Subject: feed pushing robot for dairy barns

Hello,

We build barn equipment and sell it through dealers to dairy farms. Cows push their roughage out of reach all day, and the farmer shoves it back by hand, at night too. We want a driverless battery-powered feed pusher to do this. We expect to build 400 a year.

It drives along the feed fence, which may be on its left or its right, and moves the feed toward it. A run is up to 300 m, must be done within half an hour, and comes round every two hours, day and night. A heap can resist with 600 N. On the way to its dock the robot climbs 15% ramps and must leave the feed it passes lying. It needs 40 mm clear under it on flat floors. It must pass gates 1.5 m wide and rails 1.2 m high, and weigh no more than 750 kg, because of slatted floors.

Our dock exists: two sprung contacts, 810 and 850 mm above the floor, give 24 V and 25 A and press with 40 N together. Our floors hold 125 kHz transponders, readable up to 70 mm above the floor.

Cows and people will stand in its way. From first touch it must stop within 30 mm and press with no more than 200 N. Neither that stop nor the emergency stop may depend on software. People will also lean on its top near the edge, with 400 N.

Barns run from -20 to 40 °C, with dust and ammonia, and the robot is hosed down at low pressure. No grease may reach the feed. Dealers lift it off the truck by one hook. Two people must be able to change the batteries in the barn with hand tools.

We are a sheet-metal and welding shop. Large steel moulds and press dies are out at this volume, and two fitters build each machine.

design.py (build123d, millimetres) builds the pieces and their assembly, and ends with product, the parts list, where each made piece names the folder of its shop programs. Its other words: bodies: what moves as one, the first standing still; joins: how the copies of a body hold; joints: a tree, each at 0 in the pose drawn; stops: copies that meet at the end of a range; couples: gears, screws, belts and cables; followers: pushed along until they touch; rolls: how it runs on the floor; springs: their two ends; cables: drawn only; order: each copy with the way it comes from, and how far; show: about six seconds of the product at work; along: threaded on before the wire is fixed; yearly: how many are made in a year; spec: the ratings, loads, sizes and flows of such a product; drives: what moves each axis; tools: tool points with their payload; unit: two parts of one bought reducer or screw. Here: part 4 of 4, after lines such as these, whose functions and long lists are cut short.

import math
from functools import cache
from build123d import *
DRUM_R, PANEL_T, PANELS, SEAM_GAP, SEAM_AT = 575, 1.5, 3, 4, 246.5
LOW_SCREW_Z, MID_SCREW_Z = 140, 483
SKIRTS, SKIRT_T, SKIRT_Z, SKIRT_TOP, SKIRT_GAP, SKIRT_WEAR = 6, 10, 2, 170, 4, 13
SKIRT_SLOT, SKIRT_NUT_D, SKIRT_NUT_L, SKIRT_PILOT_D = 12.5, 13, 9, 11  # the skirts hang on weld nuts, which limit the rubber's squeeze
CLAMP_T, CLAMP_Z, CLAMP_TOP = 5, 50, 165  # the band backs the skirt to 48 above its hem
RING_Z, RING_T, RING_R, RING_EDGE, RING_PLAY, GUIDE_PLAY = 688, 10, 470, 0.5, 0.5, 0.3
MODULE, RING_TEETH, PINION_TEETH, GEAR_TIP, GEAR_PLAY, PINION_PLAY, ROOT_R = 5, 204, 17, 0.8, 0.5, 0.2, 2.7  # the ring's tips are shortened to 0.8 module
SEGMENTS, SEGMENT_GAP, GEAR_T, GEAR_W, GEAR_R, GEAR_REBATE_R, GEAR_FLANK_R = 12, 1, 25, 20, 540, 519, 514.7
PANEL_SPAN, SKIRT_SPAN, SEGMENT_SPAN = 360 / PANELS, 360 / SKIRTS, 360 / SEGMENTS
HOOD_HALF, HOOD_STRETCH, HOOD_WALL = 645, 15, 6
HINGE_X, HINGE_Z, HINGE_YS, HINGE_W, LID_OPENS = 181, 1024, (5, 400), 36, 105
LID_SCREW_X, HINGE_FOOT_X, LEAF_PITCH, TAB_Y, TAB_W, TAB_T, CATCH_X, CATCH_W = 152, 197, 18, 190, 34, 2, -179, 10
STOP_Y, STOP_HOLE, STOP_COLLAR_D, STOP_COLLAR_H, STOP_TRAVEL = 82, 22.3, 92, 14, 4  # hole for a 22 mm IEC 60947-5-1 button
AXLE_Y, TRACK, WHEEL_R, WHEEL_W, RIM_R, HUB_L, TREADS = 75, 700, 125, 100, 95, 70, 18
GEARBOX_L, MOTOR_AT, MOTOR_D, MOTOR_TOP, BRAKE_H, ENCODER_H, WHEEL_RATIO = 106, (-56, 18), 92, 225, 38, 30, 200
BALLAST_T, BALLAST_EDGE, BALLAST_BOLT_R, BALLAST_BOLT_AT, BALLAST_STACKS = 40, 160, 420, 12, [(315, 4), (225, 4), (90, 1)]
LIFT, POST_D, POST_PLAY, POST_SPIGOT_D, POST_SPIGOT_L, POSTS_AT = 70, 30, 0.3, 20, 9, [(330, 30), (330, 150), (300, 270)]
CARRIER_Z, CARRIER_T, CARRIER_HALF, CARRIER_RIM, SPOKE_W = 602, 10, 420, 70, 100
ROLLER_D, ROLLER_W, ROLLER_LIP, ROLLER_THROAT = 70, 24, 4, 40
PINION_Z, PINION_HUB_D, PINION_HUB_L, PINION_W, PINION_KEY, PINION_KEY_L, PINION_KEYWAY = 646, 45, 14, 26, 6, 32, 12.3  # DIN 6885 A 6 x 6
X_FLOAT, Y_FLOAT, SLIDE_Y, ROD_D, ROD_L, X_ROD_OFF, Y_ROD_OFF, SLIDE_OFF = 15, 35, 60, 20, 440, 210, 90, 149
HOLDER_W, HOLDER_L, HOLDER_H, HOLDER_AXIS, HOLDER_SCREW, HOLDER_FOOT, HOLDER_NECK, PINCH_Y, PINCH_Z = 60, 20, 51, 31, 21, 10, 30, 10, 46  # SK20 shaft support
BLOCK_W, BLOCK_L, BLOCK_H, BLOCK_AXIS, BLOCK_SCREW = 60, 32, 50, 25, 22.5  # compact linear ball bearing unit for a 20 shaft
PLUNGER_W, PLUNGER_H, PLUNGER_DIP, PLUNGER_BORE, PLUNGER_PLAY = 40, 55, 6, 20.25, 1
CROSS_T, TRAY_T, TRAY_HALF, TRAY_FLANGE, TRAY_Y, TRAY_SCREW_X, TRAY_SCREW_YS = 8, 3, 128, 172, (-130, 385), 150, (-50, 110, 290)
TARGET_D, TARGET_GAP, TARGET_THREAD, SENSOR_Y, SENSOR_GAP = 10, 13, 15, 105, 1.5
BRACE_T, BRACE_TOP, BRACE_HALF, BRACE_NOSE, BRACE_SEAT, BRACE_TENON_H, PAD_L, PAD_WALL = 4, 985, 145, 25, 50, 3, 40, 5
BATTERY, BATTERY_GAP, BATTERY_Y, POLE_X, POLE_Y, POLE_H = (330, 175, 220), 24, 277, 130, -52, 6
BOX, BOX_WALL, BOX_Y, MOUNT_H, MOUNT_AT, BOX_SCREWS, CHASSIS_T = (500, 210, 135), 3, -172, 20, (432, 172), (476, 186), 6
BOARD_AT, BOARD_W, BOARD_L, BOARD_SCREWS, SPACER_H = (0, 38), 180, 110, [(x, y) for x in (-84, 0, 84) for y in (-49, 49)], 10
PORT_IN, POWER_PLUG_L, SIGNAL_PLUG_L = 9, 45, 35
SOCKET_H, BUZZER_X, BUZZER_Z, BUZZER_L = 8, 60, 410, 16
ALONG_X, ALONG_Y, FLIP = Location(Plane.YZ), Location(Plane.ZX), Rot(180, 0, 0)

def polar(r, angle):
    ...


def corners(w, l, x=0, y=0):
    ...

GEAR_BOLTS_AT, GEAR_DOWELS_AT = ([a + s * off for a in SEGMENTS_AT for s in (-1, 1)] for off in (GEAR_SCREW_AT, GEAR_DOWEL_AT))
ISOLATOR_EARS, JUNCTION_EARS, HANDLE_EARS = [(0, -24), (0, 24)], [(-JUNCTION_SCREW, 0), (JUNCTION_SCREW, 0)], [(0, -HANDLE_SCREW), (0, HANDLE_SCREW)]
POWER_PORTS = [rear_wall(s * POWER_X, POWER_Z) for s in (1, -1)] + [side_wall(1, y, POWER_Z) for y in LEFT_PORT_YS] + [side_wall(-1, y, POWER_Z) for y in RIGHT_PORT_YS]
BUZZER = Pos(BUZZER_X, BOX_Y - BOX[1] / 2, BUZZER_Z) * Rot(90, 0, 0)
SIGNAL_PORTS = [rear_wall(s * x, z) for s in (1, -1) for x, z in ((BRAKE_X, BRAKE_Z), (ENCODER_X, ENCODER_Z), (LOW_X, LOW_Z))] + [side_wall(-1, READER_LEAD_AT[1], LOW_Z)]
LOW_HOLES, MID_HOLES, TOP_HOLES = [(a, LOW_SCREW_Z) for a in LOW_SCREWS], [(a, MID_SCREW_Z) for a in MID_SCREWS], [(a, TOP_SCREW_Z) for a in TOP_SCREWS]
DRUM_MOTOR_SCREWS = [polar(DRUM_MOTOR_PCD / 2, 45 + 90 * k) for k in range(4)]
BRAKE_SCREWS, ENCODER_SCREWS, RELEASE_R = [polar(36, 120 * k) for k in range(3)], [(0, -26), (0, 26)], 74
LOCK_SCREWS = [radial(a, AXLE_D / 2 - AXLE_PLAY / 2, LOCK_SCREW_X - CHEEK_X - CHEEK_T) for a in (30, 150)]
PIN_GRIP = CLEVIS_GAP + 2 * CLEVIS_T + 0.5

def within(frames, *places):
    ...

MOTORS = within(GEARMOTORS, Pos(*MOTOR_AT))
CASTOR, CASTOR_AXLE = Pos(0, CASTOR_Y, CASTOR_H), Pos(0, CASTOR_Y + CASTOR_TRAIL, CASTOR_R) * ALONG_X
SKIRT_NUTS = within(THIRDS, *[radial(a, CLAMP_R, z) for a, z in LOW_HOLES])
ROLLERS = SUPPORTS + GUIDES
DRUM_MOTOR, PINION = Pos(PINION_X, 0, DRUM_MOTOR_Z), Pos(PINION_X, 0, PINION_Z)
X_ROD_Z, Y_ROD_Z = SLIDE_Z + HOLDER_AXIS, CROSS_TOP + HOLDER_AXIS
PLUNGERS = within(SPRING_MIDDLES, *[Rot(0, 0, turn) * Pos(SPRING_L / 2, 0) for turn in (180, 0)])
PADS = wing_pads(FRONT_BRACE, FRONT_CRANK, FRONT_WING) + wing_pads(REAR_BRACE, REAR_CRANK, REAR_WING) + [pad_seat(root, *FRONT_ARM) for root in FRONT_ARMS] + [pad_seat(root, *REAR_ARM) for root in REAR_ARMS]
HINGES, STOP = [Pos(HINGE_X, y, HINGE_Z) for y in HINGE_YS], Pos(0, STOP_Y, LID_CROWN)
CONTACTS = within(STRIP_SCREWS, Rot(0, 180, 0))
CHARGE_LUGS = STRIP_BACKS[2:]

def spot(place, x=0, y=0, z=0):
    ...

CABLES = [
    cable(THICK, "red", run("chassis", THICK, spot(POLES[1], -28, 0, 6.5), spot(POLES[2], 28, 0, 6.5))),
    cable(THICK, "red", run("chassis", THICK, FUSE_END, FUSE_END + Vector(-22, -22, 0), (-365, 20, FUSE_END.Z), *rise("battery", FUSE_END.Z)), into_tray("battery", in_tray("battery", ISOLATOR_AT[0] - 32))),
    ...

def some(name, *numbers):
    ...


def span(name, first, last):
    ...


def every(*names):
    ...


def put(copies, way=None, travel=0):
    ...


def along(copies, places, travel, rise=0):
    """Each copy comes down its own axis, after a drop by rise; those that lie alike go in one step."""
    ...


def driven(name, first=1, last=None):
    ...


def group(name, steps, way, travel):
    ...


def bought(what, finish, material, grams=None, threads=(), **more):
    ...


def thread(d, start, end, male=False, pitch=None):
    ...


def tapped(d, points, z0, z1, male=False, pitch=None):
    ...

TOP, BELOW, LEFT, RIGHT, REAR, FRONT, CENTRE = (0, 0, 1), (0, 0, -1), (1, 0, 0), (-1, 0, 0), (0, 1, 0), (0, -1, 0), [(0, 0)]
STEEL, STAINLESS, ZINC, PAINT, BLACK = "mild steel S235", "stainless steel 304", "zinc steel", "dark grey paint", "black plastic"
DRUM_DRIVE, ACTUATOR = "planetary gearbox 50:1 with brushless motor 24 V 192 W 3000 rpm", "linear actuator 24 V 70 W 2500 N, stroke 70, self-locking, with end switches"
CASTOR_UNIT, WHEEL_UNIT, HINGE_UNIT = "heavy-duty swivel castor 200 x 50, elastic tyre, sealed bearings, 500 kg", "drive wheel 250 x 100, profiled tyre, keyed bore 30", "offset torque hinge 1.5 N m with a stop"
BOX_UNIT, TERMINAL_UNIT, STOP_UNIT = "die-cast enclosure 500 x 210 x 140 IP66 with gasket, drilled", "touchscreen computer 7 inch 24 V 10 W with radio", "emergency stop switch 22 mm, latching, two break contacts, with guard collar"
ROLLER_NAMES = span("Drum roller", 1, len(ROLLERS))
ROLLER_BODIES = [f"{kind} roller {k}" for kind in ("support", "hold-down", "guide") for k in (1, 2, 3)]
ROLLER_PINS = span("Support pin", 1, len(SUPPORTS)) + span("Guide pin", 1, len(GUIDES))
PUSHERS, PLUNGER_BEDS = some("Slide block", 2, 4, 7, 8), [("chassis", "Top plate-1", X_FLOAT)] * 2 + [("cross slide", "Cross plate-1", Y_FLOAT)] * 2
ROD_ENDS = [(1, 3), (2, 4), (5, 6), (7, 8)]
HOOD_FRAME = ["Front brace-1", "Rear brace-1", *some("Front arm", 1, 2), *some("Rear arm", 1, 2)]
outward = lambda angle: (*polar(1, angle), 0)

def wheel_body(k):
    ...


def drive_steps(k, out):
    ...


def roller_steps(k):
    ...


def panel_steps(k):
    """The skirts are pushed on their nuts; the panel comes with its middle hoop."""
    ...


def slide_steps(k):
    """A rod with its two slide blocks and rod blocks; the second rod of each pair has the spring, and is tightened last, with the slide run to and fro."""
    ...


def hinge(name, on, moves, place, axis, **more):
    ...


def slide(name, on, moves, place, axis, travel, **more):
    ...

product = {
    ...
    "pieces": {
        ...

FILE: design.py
        "Wheel brake": bought("spring-applied brake 24 V 10 W 2 N m, with hand release lever and plug", ZINC, "steel", 1000, tapped(3, ENCODER_SCREWS, BRAKE_H, BRAKE_H - 8)),
        "Wheel encoder": bought("hollow-shaft encoder 5 V 512 pulses, with plug", BLACK, "PA6", 90),
        "Flange bearing": bought("flange bearing UCF206, sealed", "blue paint", "cast iron", 900),
        "Flange bearing ring": bought("flange bearing UCF206, sealed", "steel", "steel", 200, [thread(6, spot(place, z=5), place.position) for place in LOCK_SCREWS]),
        "Axle key": bought("parallel key DIN 6885 A 8 x 7 x 50", "steel", "steel"),
        "Pinion key": bought(f"parallel key DIN 6885 A 6 x 6 x {PINION_KEY_L}", "steel", "steel"),
        "Wheel rim": bought(WHEEL_UNIT, "grey paint", "steel", 4600),
        "Tyre": bought(WHEEL_UNIT, "black rubber", "rubber", 2300),
        "Castor plate": bought(CASTOR_UNIT, ZINC, "steel", 1000),
        "Castor fork": bought(CASTOR_UNIT, ZINC, "steel", 2500),
        "Castor wheel": bought(CASTOR_UNIT, "aluminium", "aluminium", 1100),
        "Castor tyre": bought(CASTOR_UNIT, "black rubber", "rubber", 950),
        "Transponder reader": bought("RFID reader 125 kHz 24 V 2 W, CAN, potted", BLACK, "PA6", 500),
        "Gyroscope": bought("three-axis gyroscope sensor 24 V 1 W, CAN, potted", "orange plastic", "PA6", 120),
        "Battery": bought("AGM lead-acid battery 12 V 110 Ah", "#3c3f44 plastic", "PP", 33000, tapped(8, [(-POLE_X, POLE_Y), (POLE_X, POLE_Y)], BATTERY[2] + POLE_H, BATTERY[2] - 12)),
        "Battery lug": bought("cable lug 10 mm2 M8", "copper", "copper"),
        "Main fuse": bought("battery terminal fuse 50 A 58 V in its holder", "red plastic", "PA6", 80),
        "Pole cap": bought("rubber cap for a battery pole, open at the side for a cable lug", "black rubber", "rubber"),
        "Fuse cap": bought("rubber cap for a battery pole, open at the side for a terminal fuse", "black rubber", "rubber"),
        "Charge lug": bought("flag cable lug 10 mm2 M5", "copper", "copper"),
        "Rubber mount": bought("rubber mount 25 x 20, M6 stud and nut", "black rubber", "rubber", 30, tapped(6, CENTRE, 0, -10, True) + tapped(6, CENTRE, MOUNT_H, MOUNT_H - 10)),
        "Control box": bought(BOX_UNIT, "light grey paint", "aluminium", 2400, tapped(5, corners(*BOX_SCREWS), BOX[2], BOX[2] - 15)),
        "Box cover": bought(BOX_UNIT, "light grey paint", "aluminium", 1200),
        "Motor driver": bought("brushless motor driver 24 V 10 A, 15 A peak, CAN, safe torque off, with keyed plugs", "blue paint", "aluminium", 300),
        "Main contactor": bought("DC contactor 80 A, two studs, coil 24 V 7 W, with mirror contact", BLACK, "PA6", 350),
        "Fuse block": bought("blade fuse block 80 A with a split bus: 7.5 A on one half, 3 x 15 A on the other", BLACK, "PA6", 160),
        "Charge diode": bought("ideal diode module 60 V 80 A, two studs with rubber caps, potted", BLACK, "aluminium", 150),
        "Minus bar": bought("distribution terminal block 80 A, six ways", "blue plastic", "PA6", 110),
        "Board spacer": bought("hexagon spacer M3 x 10, stud and nut", "brass", "brass", None, tapped(3, CENTRE, 0, -4.5, True) + tapped(3, CENTRE, SPACER_H, 3)),
        "Power socket": bought("bulkhead socket M20 x 1.5 with its plug, keyed, IP67, one pole of 60 A or several of 20 A", BLACK, "PA6", 45, tapped(20, CENTRE, 0, -PORT_IN, True, 1.5)),
        "Power socket nut": bought("lock nut M20 x 1.5", BLACK, "PA6", 2, tapped(20, CENTRE, 0, 5, False, 1.5)),
        "Signal socket": bought("bulkhead socket M12 x 1.5 with its plug, keyed, IP67, 4 A", BLACK, "PA6", 18, tapped(12, CENTRE, 0, -PORT_IN, True, 1.5)),
        "Signal socket nut": bought("lock nut M12 x 1.5", BLACK, "PA6", 1, tapped(12, CENTRE, 0, 5, False, 1.5)),
        "Cable entry": bought("split cable entry frame 147 x 58 with slit grommets, for a cut-out 112 x 36", BLACK, "PA6", 110),
        "Grommet": bought("slit push-in grommet for a 22 hole and a 5 cable", "black rubber", "rubber"),
        "Lift actuator": bought(ACTUATOR, "#24272b paint", "aluminium", 2700),
        "Actuator rod": bought(ACTUATOR, "stainless steel", "stainless steel", 500),
        "Guide bush": bought("polymer flanged bush 30 x 34 x 20", "#d9c98a plastic", "acetal (POM)"),
        "Circlip": bought("circlip DIN 472 47 x 1.75", "stainless steel", "stainless spring steel 301", flexible=True),
        "Lock washer": bought("wedge lock washer pair DIN 25201 M10", ZINC, "steel"),
        "Skirt nut": bought("round weld nut M8, 13 x 9, with pilot", "stainless steel", STAINLESS, None, tapped(8, CENTRE, SKIRT_NUT_L, 0.5 - CLAMP_T)),
        "Clevis pin": bought(f"clevis pin 12 with a groove for a DIN 6799 clip, grip {PIN_GRIP}", "stainless steel", "stainless steel"),
        "Slide rod": bought(f"linear shaft 20 h6 x {ROD_L}, hardened and ground, stainless", "stainless steel", "stainless steel"),
        "Rod block": bought("shaft support SK20", "aluminium", "aluminium", 70, [thread(5, (0, -1, PINCH_Z), (0, -HOLDER_NECK / 2, PINCH_Z))]),
        "Slide block": bought("linear ball bearing unit 20, compact, self-aligning, sealed, stainless, 1000 N", "aluminium", "aluminium", 220, tapped(8, [(0, -BLOCK_SCREW), (0, BLOCK_SCREW)], 0, 20)),
        "Hood pad": bought(f"push-on edge protector for 4 sheet, {PAD_L} long", "black rubber", "rubber"),
        "Foam washer": bought("cellular rubber washer 10 x 22 x 3", "black rubber", "foam"),
        "Strip washer": bought("conical spring washer DIN 6796 M5", "stainless steel", "stainless steel"),
        "Roller washer": bought("large washer DIN 9021 M10, 10.5 x 30 x 2.5", "stainless steel", "stainless steel"),
        "Drum gearmotor": bought(DRUM_DRIVE, "#24272b paint", "steel", 5000, tapped(6, DRUM_MOTOR_SCREWS, 0, -14)),
        "Drum motor shaft": bought(DRUM_DRIVE, "steel", "steel", 330),
        "Lifting eye": bought("lifting eye bolt DIN 580 M20", ZINC, "steel", 450, tapped(20, CENTRE, 0, -30, True)),
        "Bump switch": bought("fail-safe inductive switch M12, 24 V, range 4, two tested outputs of 100 mA, with angled plug", "brass", "brass", 30, tapped(12, CENTRE, 0, -TRAY_T - TARGET_GAP + SENSOR_GAP, True, 1)),
        "Switch nut": bought("thin nut M12 x 1", "brass", "brass", None, tapped(12, CENTRE, 0, 4, False, 1)),
        "Isolator": bought("battery isolator switch 100 A", "red plastic", "PA6", 220, tapped(4, ISOLATOR_EARS, 0, 9)),
        "Junction box": bought("passive junction box, five keyed ports, IP67", "yellow plastic", "PA6", 90, tapped(4, JUNCTION_EARS, 0, 9)),
        "Release handle": bought("hand lever for two Bowden cables, locking", "red paint", "aluminium", 250, tapped(4, HANDLE_EARS, 0, 9)),
        "Terminal": bought(TERMINAL_UNIT, "light grey paint", "aluminium", 1200, tapped(4, corners(75, 75), 0, 9)),
        "Touchscreen": bought(TERMINAL_UNIT, "#10141c plastic", "glass", 70),
        **dict.fromkeys(("Charge socket", "Charge plug"), bought("two-pole battery connector SB50, 50 A, keyed, mated pair", "red plastic", "PC", 30)),
        "Hood insert": bought("flanged knurled insert M4, pressed in from behind", "brass", "brass", None, tapped(4, CENTRE, HOOD_WALL - 0.2, -1)),
        "Hinge foot": bought(HINGE_UNIT, "black paint", "zinc", 40),
        "Hinge leaf": bought(HINGE_UNIT, "black paint", "zinc", 25),
        "Magnetic catch": bought("magnetic catch 6 N", BLACK, "PA6", 15, tapped(4, [(0, -LEAF_PITCH / 2), (0, LEAF_PITCH / 2)], 0, 10)),
        "Cable clip": bought("self-adhesive cable clamp 20 x 20", BLACK, "PA6", 2),
        "Stop collar": bought(STOP_UNIT, "#f2b418 plastic", "PA6", 35),
        "Stop switch": bought(STOP_UNIT, BLACK, "PA6", 40, tapped(22, CENTRE, 0, -22, True, 1)),
        "Stop button": bought(STOP_UNIT, "#d0281e plastic", "PA6", 8),
        "Buzzer": bought("panel buzzer 22 mm, 24 V 0.5 W, 85 dB, IP65", BLACK, "PA6", 15, tapped(22, CENTRE, 0, -BUZZER_L, True, 1)),
        **dict.fromkeys(("Stop nut", "Buzzer nut"), bought("ring nut M22 x 1", BLACK, "PA6", 2, tapped(22, CENTRE, 0, 6, False, 1))),
    },
    "bodies": {
        "chassis": ["Deck-1"],
        "left wheel": wheel_body(1),
        "right wheel": wheel_body(2),
        "left rotor": ["Wheel motor rotor-1"],
        "right rotor": ["Wheel motor rotor-2"],
        "castor fork": ["Castor fork-1"],
        "castor wheel": ["Castor wheel-1", "Castor tyre-1"],
        "carrier": ["Carrier-1", *span("Guide sleeve", 1, 3), *span("Guide bush", 1, 6), *span("Roller lug", 1, 3), *some("Clevis lug", 3, 4), "Clevis pin-2", "Pin clip-2", "Actuator rod-1", *ROLLER_PINS,
                    *span("Bearing inner ring", 1, len(ROLLERS)), *span("Roller washer", 1, len(ROLLERS)), *span("Spoke rib", 1, 3), *span("Bracket washer", 1, 4), "Motor bracket-1", "Drum gearmotor-1",
                    *every("Support bolt", "Guide bolt", "Bracket bolt", "Drum motor screw")],
        "pinion": ["Pinion-1", "Drum motor shaft-1", "Pinion key-1", "Pinion screw-1"],
        **{body: [name, f"Bearing outer ring-{k + 1}", f"Circlip-{k + 1}"] for k, (body, name) in enumerate(zip(ROLLER_BODIES, ROLLER_NAMES))},
        "drum": [*[copy for name in ("Running ring", "Upright", "Hoop", "Hoop lug", "Middle hoop", "Skirt clamp", "Drum panel") for copy in span(name, 1, PANELS)], *span("Skirt", 1, SKIRTS),
                 *span("Ring gear", 1, SEGMENTS), *span("Gear dowel", 1, len(GEAR_DOWELS_AT)), *span("Skirt nut", 1, len(SKIRT_NUTS)), *every("Gear screw", "Skirt screw", "Panel screw", "Hoop screw")],
        "cross slide": ["Cross plate-1", *span("Slide block", 1, 4), *span("Slide block screw", 1, 8), *some("Slide rod", 3, 4), *span("Rod block screw", 9, 16),
                        *[copy for name in ("Rod block", "Rod clamp screw") for copy in span(name, 5, 8)]],
        **{f"plunger {k}": [f"Spring plunger-{k}", *([f"Centring spring-{k // 2 + 1}"] if k % 2 else [])] for k in range(1, 5)},
        "hood": ["Hood-1", "Hood tray-1", *HOOD_FRAME, *span("Hood pad", 1, len(PADS)), *span("Slide block", 5, 8), *span("Slide block screw", 9, 16), *span("Clinch nut", 1, 6), "Bump switch-1", "Switch nut-1",
                 "Isolator-1", "Junction box-1", "Release handle-1", "Terminal-1", "Touchscreen-1", "Cable entry-2", *span("Entry screw", 5, 8), *span("Hood washer", 1, 6), *some("Charging strip", 1, 2), *some("Charge lug", 1, 2),
                 *[copy for name in ("Entry nut", "Contact bush", "Foam washer", "Strip washer", "Strip nut", "Hood insert") for copy in span(name, 1, 4)], "Charge socket-1", "Charge plug-1", *some("Plug nut", 1, 2),
                 *some("Hinge foot", 1, 2), "Magnetic catch-1", *every("Terminal screw", "Plug screw", "Hood screw", "Strip screw", "Hinge screw", "Catch screw")],
        "lid": ["Lid-1", "Lid tab-1", *some("Hinge leaf", 1, 2), *span("Lock nut", 1, 6), "Lamp board-1", *some("Lamp screw", 1, 2), "Lens gasket-1", "Lens-1", "Cable clip-1", "Stop collar-1", "Stop switch-1", "Stop nut-1", *every("Lid screw")],
        "stop button": ["Stop button-1"],
    },

    "joins": [
        *[["Deck-1", copy, "weld"] for copy in some("Cheek", 1, 2) + some("Rib", 1, 2) + some("Clevis lug", 1, 2) + ["Castor pad-1"]],  # MAG fillets
        *[[cheek, rib, "weld"] for cheek in some("Cheek", 1, 2) for rib in some("Rib", 1, 2)],
        *[["Carrier-1", copy, "weld"] for copy in span("Guide sleeve", 1, 3) + span("Roller lug", 1, 3) + span("Spoke rib", 1, 3) + some("Clevis lug", 3, 4)],
        *[["Hood tray-1", copy, "weld"] for copy in HOOD_FRAME[:2]],
        *[[f"{end} brace-1", copy, "weld"] for end in ("Front", "Rear") for copy in some(f"{end} arm", 1, 2)],
        *[[f"{name}-{k + 1}", f"Upright-{(k + end) % 3 + 1}", "weld"] for name in ("Hoop", "Skirt clamp") for k in range(3) for end in (0, 1)],  # TIG
        *[[f"{one}-{k + 1}", f"{other}-{k + 1}", "weld"] for one, other in (("Running ring", "Hoop"), ("Hoop lug", "Upright")) for k in range(3)],
        *[[f"Running ring-{k + 1}", f"Running ring-{(k + 1) % 3 + 1}", "weld"] for k in range(3)],  # butt welds from both sides, ground flush
        *[[f"Skirt nut-{k + 1}", f"Skirt clamp-{k // len(LOW_HOLES) + 1}", "weld"] for k in range(len(SKIRT_NUTS))],
        *[[f"Gear dowel-{k + 1}", f"Running ring-{int((a - SEAM_AT) % 360 // PANEL_SPAN) + 1}", "press"] for k, a in enumerate(GEAR_DOWELS_AT)],
        *[[f"Rod block-{n}", f"Slide rod-{k + 1}", "clamp"] for k, ends in enumerate(ROD_ENDS) for n in ends],
        *[[f"Hood pad-{k + 1}", copy, "clamp"] for k, copy in enumerate(HOOD_FRAME[:1] * 2 + HOOD_FRAME[1:2] * 2 + HOOD_FRAME[2:])],
        ["Grommet-1", "Deck-1", "press"],
        *[[cap, f"Battery-{n}", "press"] for cap, n in zip([*span("Pole cap", 1, 3), "Fuse cap-1"], (1, 1, 2, 2))],
        *[[f"Guide bush-{k + 1}", f"Guide sleeve-{k % 3 + 1}", "press"] for k in range(6)],
        *[[f"Bearing outer ring-{k + 1}", name, "press"] for k, name in enumerate(ROLLER_NAMES)],
        *[[f"Circlip-{k + 1}", name, "snap"] for k, name in enumerate(ROLLER_NAMES)],
        *[[f"Pin clip-{k}", f"Clevis pin-{k}", "snap"] for k in (1, 2)],
        *[[copy, "Hood tray-1", "press"] for copy in span("Clinch nut", 1, 6)],
        ["Cable clip-1", "Lid-1", "glue"],
        *[[copy, "Hood-1", "press"] for copy in span("Hood insert", 1, 4)],
    ],
    "joints": [
        hinge("left wheel", "chassis", "left wheel", (TRACK / 2, AXLE_Y, WHEEL_R), LEFT),
        hinge("right wheel", "chassis", "right wheel", (-TRACK / 2, AXLE_Y, WHEEL_R), LEFT),
        hinge("left rotor", "chassis", "left rotor", spot(MOTORS[0], z=150), TOP),
        hinge("right rotor", "chassis", "right rotor", spot(MOTORS[1], z=150), TOP),
        hinge("castor swivel", "chassis", "castor fork", spot(CASTOR, z=-17), TOP),
        hinge("castor wheel", "castor fork", "castor wheel", CASTOR_AXLE.position, LEFT),
        slide("lift", "chassis", "carrier", (0, 0, CARRIER_Z), TOP, [0, LIFT]),
        hinge("drum", "carrier", "drum", (0, 0, RING_Z), TOP),
        hinge("pinion", "carrier", "pinion", PINION.position, TOP),
        *[hinge(body, "carrier", body, spot(place, z=ROLLER_W / 2), place.z_axis.direction) for body, place in zip(ROLLER_BODIES, ROLLERS)],  # the running ring turns them by friction
        slide("hood sideways", "chassis", "cross slide", (0, SLIDE_Y, X_ROD_Z), LEFT, [-X_FLOAT, X_FLOAT]),
        slide("hood lengthways", "cross slide", "hood", (0, SLIDE_Y, Y_ROD_Z), REAR, [-Y_FLOAT, Y_FLOAT]),
        *[slide(f"plunger {k}", body, f"plunger {k}", place.position, -place.x_axis.direction, [0, travel + PLUNGER_PLAY]) for k, (place, (body, _, travel)) in enumerate(zip(PLUNGERS, PLUNGER_BEDS), 1)],
        hinge("lid", "hood", "lid", HINGES[0].position, REAR, range=[0, LID_OPENS], holds_by=["Hinge foot-1", "Hinge leaf-1"]),
        slide("stop button", "lid", "stop button", STOP.position, BELOW, [0, STOP_TRAVEL], holds_by=["Stop switch-1", "Stop button-1"]),
    ],
    "stops": [{"joint": joint, "at": value, "between": pair} for joint, value, pair in [
        *[("lift", value, ["Actuator rod-1", "Lift actuator-1"]) for value in (0, LIFT)],  # an end switch stops the rod at each end
        *[(joint, value, [f"Slide block-{k}", f"Rod block-{k}"]) for joint, value, k in (("hood sideways", -X_FLOAT, 1), ("hood sideways", X_FLOAT, 3), ("hood lengthways", -Y_FLOAT, 5), ("hood lengthways", Y_FLOAT, 6))],
        *[(f"plunger {k}", value, [f"Spring plunger-{k}", plate]) for k, (_, plate, travel) in enumerate(PLUNGER_BEDS, 1) for value in (0, travel + PLUNGER_PLAY)],
        ("lid", 0, ["Lid tab-1", "Magnetic catch-1"]), ("lid", LID_OPENS, ["Hinge leaf-1", "Hinge foot-1"]),
        ("stop button", 0, ["Stop button-1", "Stop switch-1"]), ("stop button", STOP_TRAVEL, ["Stop button-1", "Stop switch-1"])]],
    "couples": [
        {"follows": "left rotor", "drive": "left wheel", "ratio": WHEEL_RATIO, "between": ["Wheel motor rotor-1", "Gearbox output-1"], "unit": True},
        {"follows": "right rotor", "drive": "right wheel", "ratio": -WHEEL_RATIO, "between": ["Wheel motor rotor-2", "Gearbox output-2"], "unit": True},
        {"follows": "pinion", "drive": "drum", "ratio": RING_TEETH / PINION_TEETH, "between": ["Pinion-1", "Ring gear-1"]},
    ],
    "drives": [  # 165 W at 3100 rpm is 0.51 N m, through 200:1 at 79%; 192 W at 3000 rpm is 0.61 N m, through 600:1 at 74%
        {"joint": "left wheel", "by": ["Wheel gearmotor-1", "Wheel motor rotor-1"], "rated": 80, "peak": 130, "speed": 92, "brake": True},
        {"joint": "right wheel", "by": ["Wheel gearmotor-2", "Wheel motor rotor-2"], "rated": 80, "peak": 130, "speed": 92, "brake": True},
        {"joint": "drum", "by": ["Drum gearmotor-1", "Drum motor shaft-1"], "rated": 270, "peak": 400, "speed": 30},  # 600 N of feed that rubs at 0.7 asks 240 N m
        {"joint": "lift", "by": ["Lift actuator-1", "Actuator rod-1"], "rated": 2500, "peak": 3000, "speed": 7, "brake": True},
    ],
    "tools": [{"on": "Drum panel-1", "at": [*polar(DRUM_R, SEAM_AT + PANEL_SPAN / 4), LOW_SCREW_Z], "payload_kg": 0}],  # the drum pushes, and carries nothing
    "rolls": {"along": list(FRONT), "wheels": [["left wheel", "Tyre-1"], ["right wheel", "Tyre-2"], ["castor wheel", "Castor tyre-1"]]},
    "followers": [{"joint": f"plunger {k}", "between": [f"Spring plunger-{k}", pusher], "toward": -1} for k, pusher in enumerate(PUSHERS, 1)],
    "springs": [{"copy": f"Centring spring-{k // 2 + 1}", "from": [f"plunger {k + 1}", list(PLUNGERS[k].position)], "to": [f"plunger {k + 2}", list(PLUNGERS[k + 1].position)]} for k in (0, 2)],
    "cables": CABLES,
    "order": [
        put("Deck-1"), put(some("Cheek", 1, 2), BELOW, 30), put(some("Rib", 1, 2), BELOW, 220), put("Castor pad-1", BELOW, 30), put(some("Clevis lug", 1, 2), TOP, 30),
        put(span("Post", 1, 3), TOP, 30), put(span("End washer", 3, 5), BELOW, 30), *driven("Post bolt", 1, 3),
        put(["Castor plate-1", "Castor fork-1", "Castor wheel-1", "Castor tyre-1"], BELOW, 200), *driven("Castor bolt", 1, 2), *driven("Castor bolt", 3, 4),
        *driven("Front ballast bolt"), *driven("Rear ballast bolt"),  # screwed through the deck, they stand as studs; the frame lies on its back while the plates are laid over them
        *[put(f"Ballast plate-{k + 1}", BELOW, 200) for k in range(sum(n for _, n in BALLAST_STACKS))], put(span("Ballast nut", 1, 6), BELOW, 40),
        *drive_steps(1, LEFT), *drive_steps(2, RIGHT),
        put(some("Reader leg", 1, 2), BELOW, 30), *driven("Reader screw", 1, 2), put("Transponder reader-1", BELOW, 30), *driven("Reader screw", 3, 4),
        put(["Gyroscope-1", "Grommet-1", "Charge diode-1", "Battery tray-1", *span("Rubber mount", 1, 4)], TOP, 40), *driven("Gyroscope screw"), *driven("Diode screw"), *driven("Tray screw"),
        put(some("Battery", 1, 2), TOP, 560), put(some("Tie rod", 1, 2), TOP, 30), put("Battery bar-1", TOP, 50), put(some("Tie nut", 1, 2), TOP, 25),
        *group("control box", [
            put("Control box-1"), put("Mounting plate-1", TOP, 150),
            *along(span("Power socket", 1, len(POWER_PORTS)) + span("Signal socket", 1, len(SIGNAL_PORTS)), POWER_PORTS + SIGNAL_PORTS, 15),
            *along(span("Power socket nut", 1, len(POWER_PORTS)) + span("Signal socket nut", 1, len(SIGNAL_PORTS)), within(POWER_PORTS + SIGNAL_PORTS, FLIP), 28, 110),
            put([*span("Motor driver", 1, 3), "Main contactor-1", "Fuse block-1", "Minus bar-1", *span("Board spacer", 1, 6)], TOP, 140), put(every("Unit screw"), TOP, 140),
            put("Control board-1", TOP, 130), put(every("Board screw"), TOP, 130), put("Buzzer-1", FRONT, 20), *along(["Buzzer nut-1"], [BUZZER * FLIP], 28, 110)], TOP, 520),
        *driven("Box screw"), put("Box cover-1", TOP, 30), *driven("Cover screw"),
        put([*span("Battery lug", 1, 3), "Main fuse-1"], TOP, 20), *driven("Pole bolt"), put([*span("Pole cap", 1, 3), "Fuse cap-1"], TOP, 20),
        put(["Lift actuator-1", "Actuator rod-1"], TOP, 60), put("Clevis pin-1", RIGHT, 56), put("Pin clip-1", FRONT, 20),
        *group("carrier", [
            put("Carrier-1"), put(span("Guide sleeve", 1, 3) + span("Roller lug", 1, 3), TOP, 70), *[put(rib, TOP, 110) for rib in span("Spoke rib", 1, 3)], put(some("Clevis lug", 3, 4), BELOW, 30),
            put(span("Guide bush", 1, 3), BELOW, 30), put(span("Guide bush", 4, 6), TOP, 30), *[step for k in range(3) for step in roller_steps(k)],
            *group("drum drive", [put("Motor bracket-1"), put(["Drum gearmotor-1", "Drum motor shaft-1"], BELOW, 90), *driven("Drum motor screw"), put("Pinion key-1", LEFT, 15), put("Pinion-1", TOP, 40), *driven("Pinion screw")], TOP, 220),
            put(span("Bracket washer", 1, 4), TOP, 20), *driven("Bracket bolt")], TOP, 400),
        put("Clevis pin-2", RIGHT, 56), put("Pin clip-2", REAR, 20),
        *group("drum cage", [
            put("Running ring-1"), *[put(copy, TOP, 20) for copy in some("Running ring", 2, 3)], *[put(f"Upright-{k + 1}", outward(SEAM_AT + k * PANEL_SPAN), 40) for k in range(3)],
            *[put(f"Hoop lug-{k + 1}", outward(SEAM_AT + k * PANEL_SPAN), 30) for k in range(3)], *[put(f"Hoop-{k + 1}", TOP, 70) for k in range(3)],
            *[step for k in range(3) for step in group(f"skirt clamp {k + 1}", [put(f"Skirt clamp-{k + 1}"), *along(span("Skirt nut", 6 * k + 1, 6 * k + 6), SKIRT_NUTS[6 * k:6 * k + 6], 15)], BELOW, 130)],
            put(span("Gear dowel", 1, len(GEAR_DOWELS_AT)), TOP, 50), put(span("Ring gear", 1, SEGMENTS), BELOW, 650), *driven("Gear screw")], TOP, 720),
        *[step for k in range(3, len(ROLLERS)) for step in roller_steps(k)],
        *[step for k in range(PANELS) for step in panel_steps(k)],
        *group("top plate", [put("Top plate-1"), put(["Eye post-1", "Bump target-1", "Cable entry-1"], TOP, 40), *driven("Eye post bolt"), *driven("Target screw"), *driven("Entry screw", 1, 4)], TOP, 60),
        put(span("End washer", 6, 8), TOP, 20), *driven("Post bolt", 4, 6),
        *slide_steps(0), *slide_steps(1), put(span("Rod block screw", 1, 8), TOP, 70), put("Cross plate-1", TOP, 90), *driven("Slide block screw", 1, 8),
        *slide_steps(2), *slide_steps(3), put(span("Rod block screw", 9, 16), TOP, 70),
        *group("hood tray", [
            put("Hood tray-1"), put("Front brace-1", FRONT, 20), put("Rear brace-1", REAR, 200), put(some("Front arm", 1, 2), FRONT, 20), put(some("Rear arm", 1, 2), REAR, 20),
            put(span("Clinch nut", 1, 6), BELOW, 10), *along(span("Hood pad", 1, len(PADS)), PADS, 20), put("Cable entry-2", RIGHT, 60), *driven("Entry screw", 5, 8), put(span("Entry nut", 1, 4), LEFT, 15),
            put("Bump switch-1", TOP, 110), put("Switch nut-1", BELOW, 15), put(["Terminal-1", "Touchscreen-1"], TOP, 110), put(["Isolator-1", "Junction box-1", "Release handle-1"], TOP, 110), *driven("Terminal screw"),
            put(["Charge socket-1", "Charge plug-1"], TOP, 110), put(every("Plug screw"), TOP, 110), put(some("Plug nut", 1, 2), BELOW, 15)], TOP, 40),
        *driven("Slide block screw", 9, 16), put("Lifting eye-1", TOP, 110),
        *group("hood", [
            put("Hood-1"), put(some("Charging strip", 1, 2), FRONT, 30), *driven("Strip screw"),
            *[step for name in ("Foam washer", "Contact bush") for step in along(span(name, 1, 4), CONTACTS, 70, -200)], *along(some("Charge lug", 1, 2), CHARGE_LUGS, 70, -200),
            *[step for name in ("Strip washer", "Strip nut") for step in along(span(name, 1, 4), CONTACTS, 70, -200)],
            put(span("Hood insert", 1, 4), BELOW, 320), put("Magnetic catch-1", TOP, 20), *driven("Catch screw")], TOP, 320),
        put(span("Hood washer", 1, 6), TOP, 20), *driven("Hood screw"),
        *group("lid", [
            put("Lid-1"), put(["Lamp board-1", "Lens gasket-1", "Lid tab-1"], TOP, 20), put(["Stop collar-1", "Stop switch-1", "Stop button-1"], TOP, 60), put("Stop nut-1", BELOW, 60),
            *[put([f"Hinge foot-{k}", f"Hinge leaf-{k}"], TOP, 30) for k in (1, 2)], *driven("Lid screw"), put("Lens-1", TOP, 20),
            put([*span("Lock nut", 1, 6), *some("Lamp screw", 1, 2), "Cable clip-1"], BELOW, 40)], TOP, 60),
        *driven("Hinge screw"),  # in service the lid stays on the hood, whose six screws are reached with the lid open
    ],
    "show": [
        {"move": {"roll": 450, "drum": 75}, "seconds": 2.5, "steady": True},
        {"move": {"hood lengthways": 20}, "seconds": 0.3},
        {"move": {"hood lengthways": 0, "lift": LIFT}, "seconds": 1.2},
        {"move": {"roll": 700, "drum": 120}, "seconds": 1.5, "steady": True},
        {"move": {"lift": 0, "lid": 80}, "seconds": 1.2},
        {"move": {"lid": 0}, "seconds": 0.6},
    ],
    "spec": {"size": [2 * HOOD_HALF, 2 * (HOOD_HALF + HOOD_STRETCH), None], "grams": 689000, "volts": 24, "watts": 600,
             "loads": [{"on": "Skirt clamp-1", "newtons": 600, "way": list(REAR)},  # a heap of feed before the drum
                       {"on": "Hood-1", "newtons": 400, "way": list(BELOW), "at": [580, 0, 935]}]},  # someone leans on the hood
}
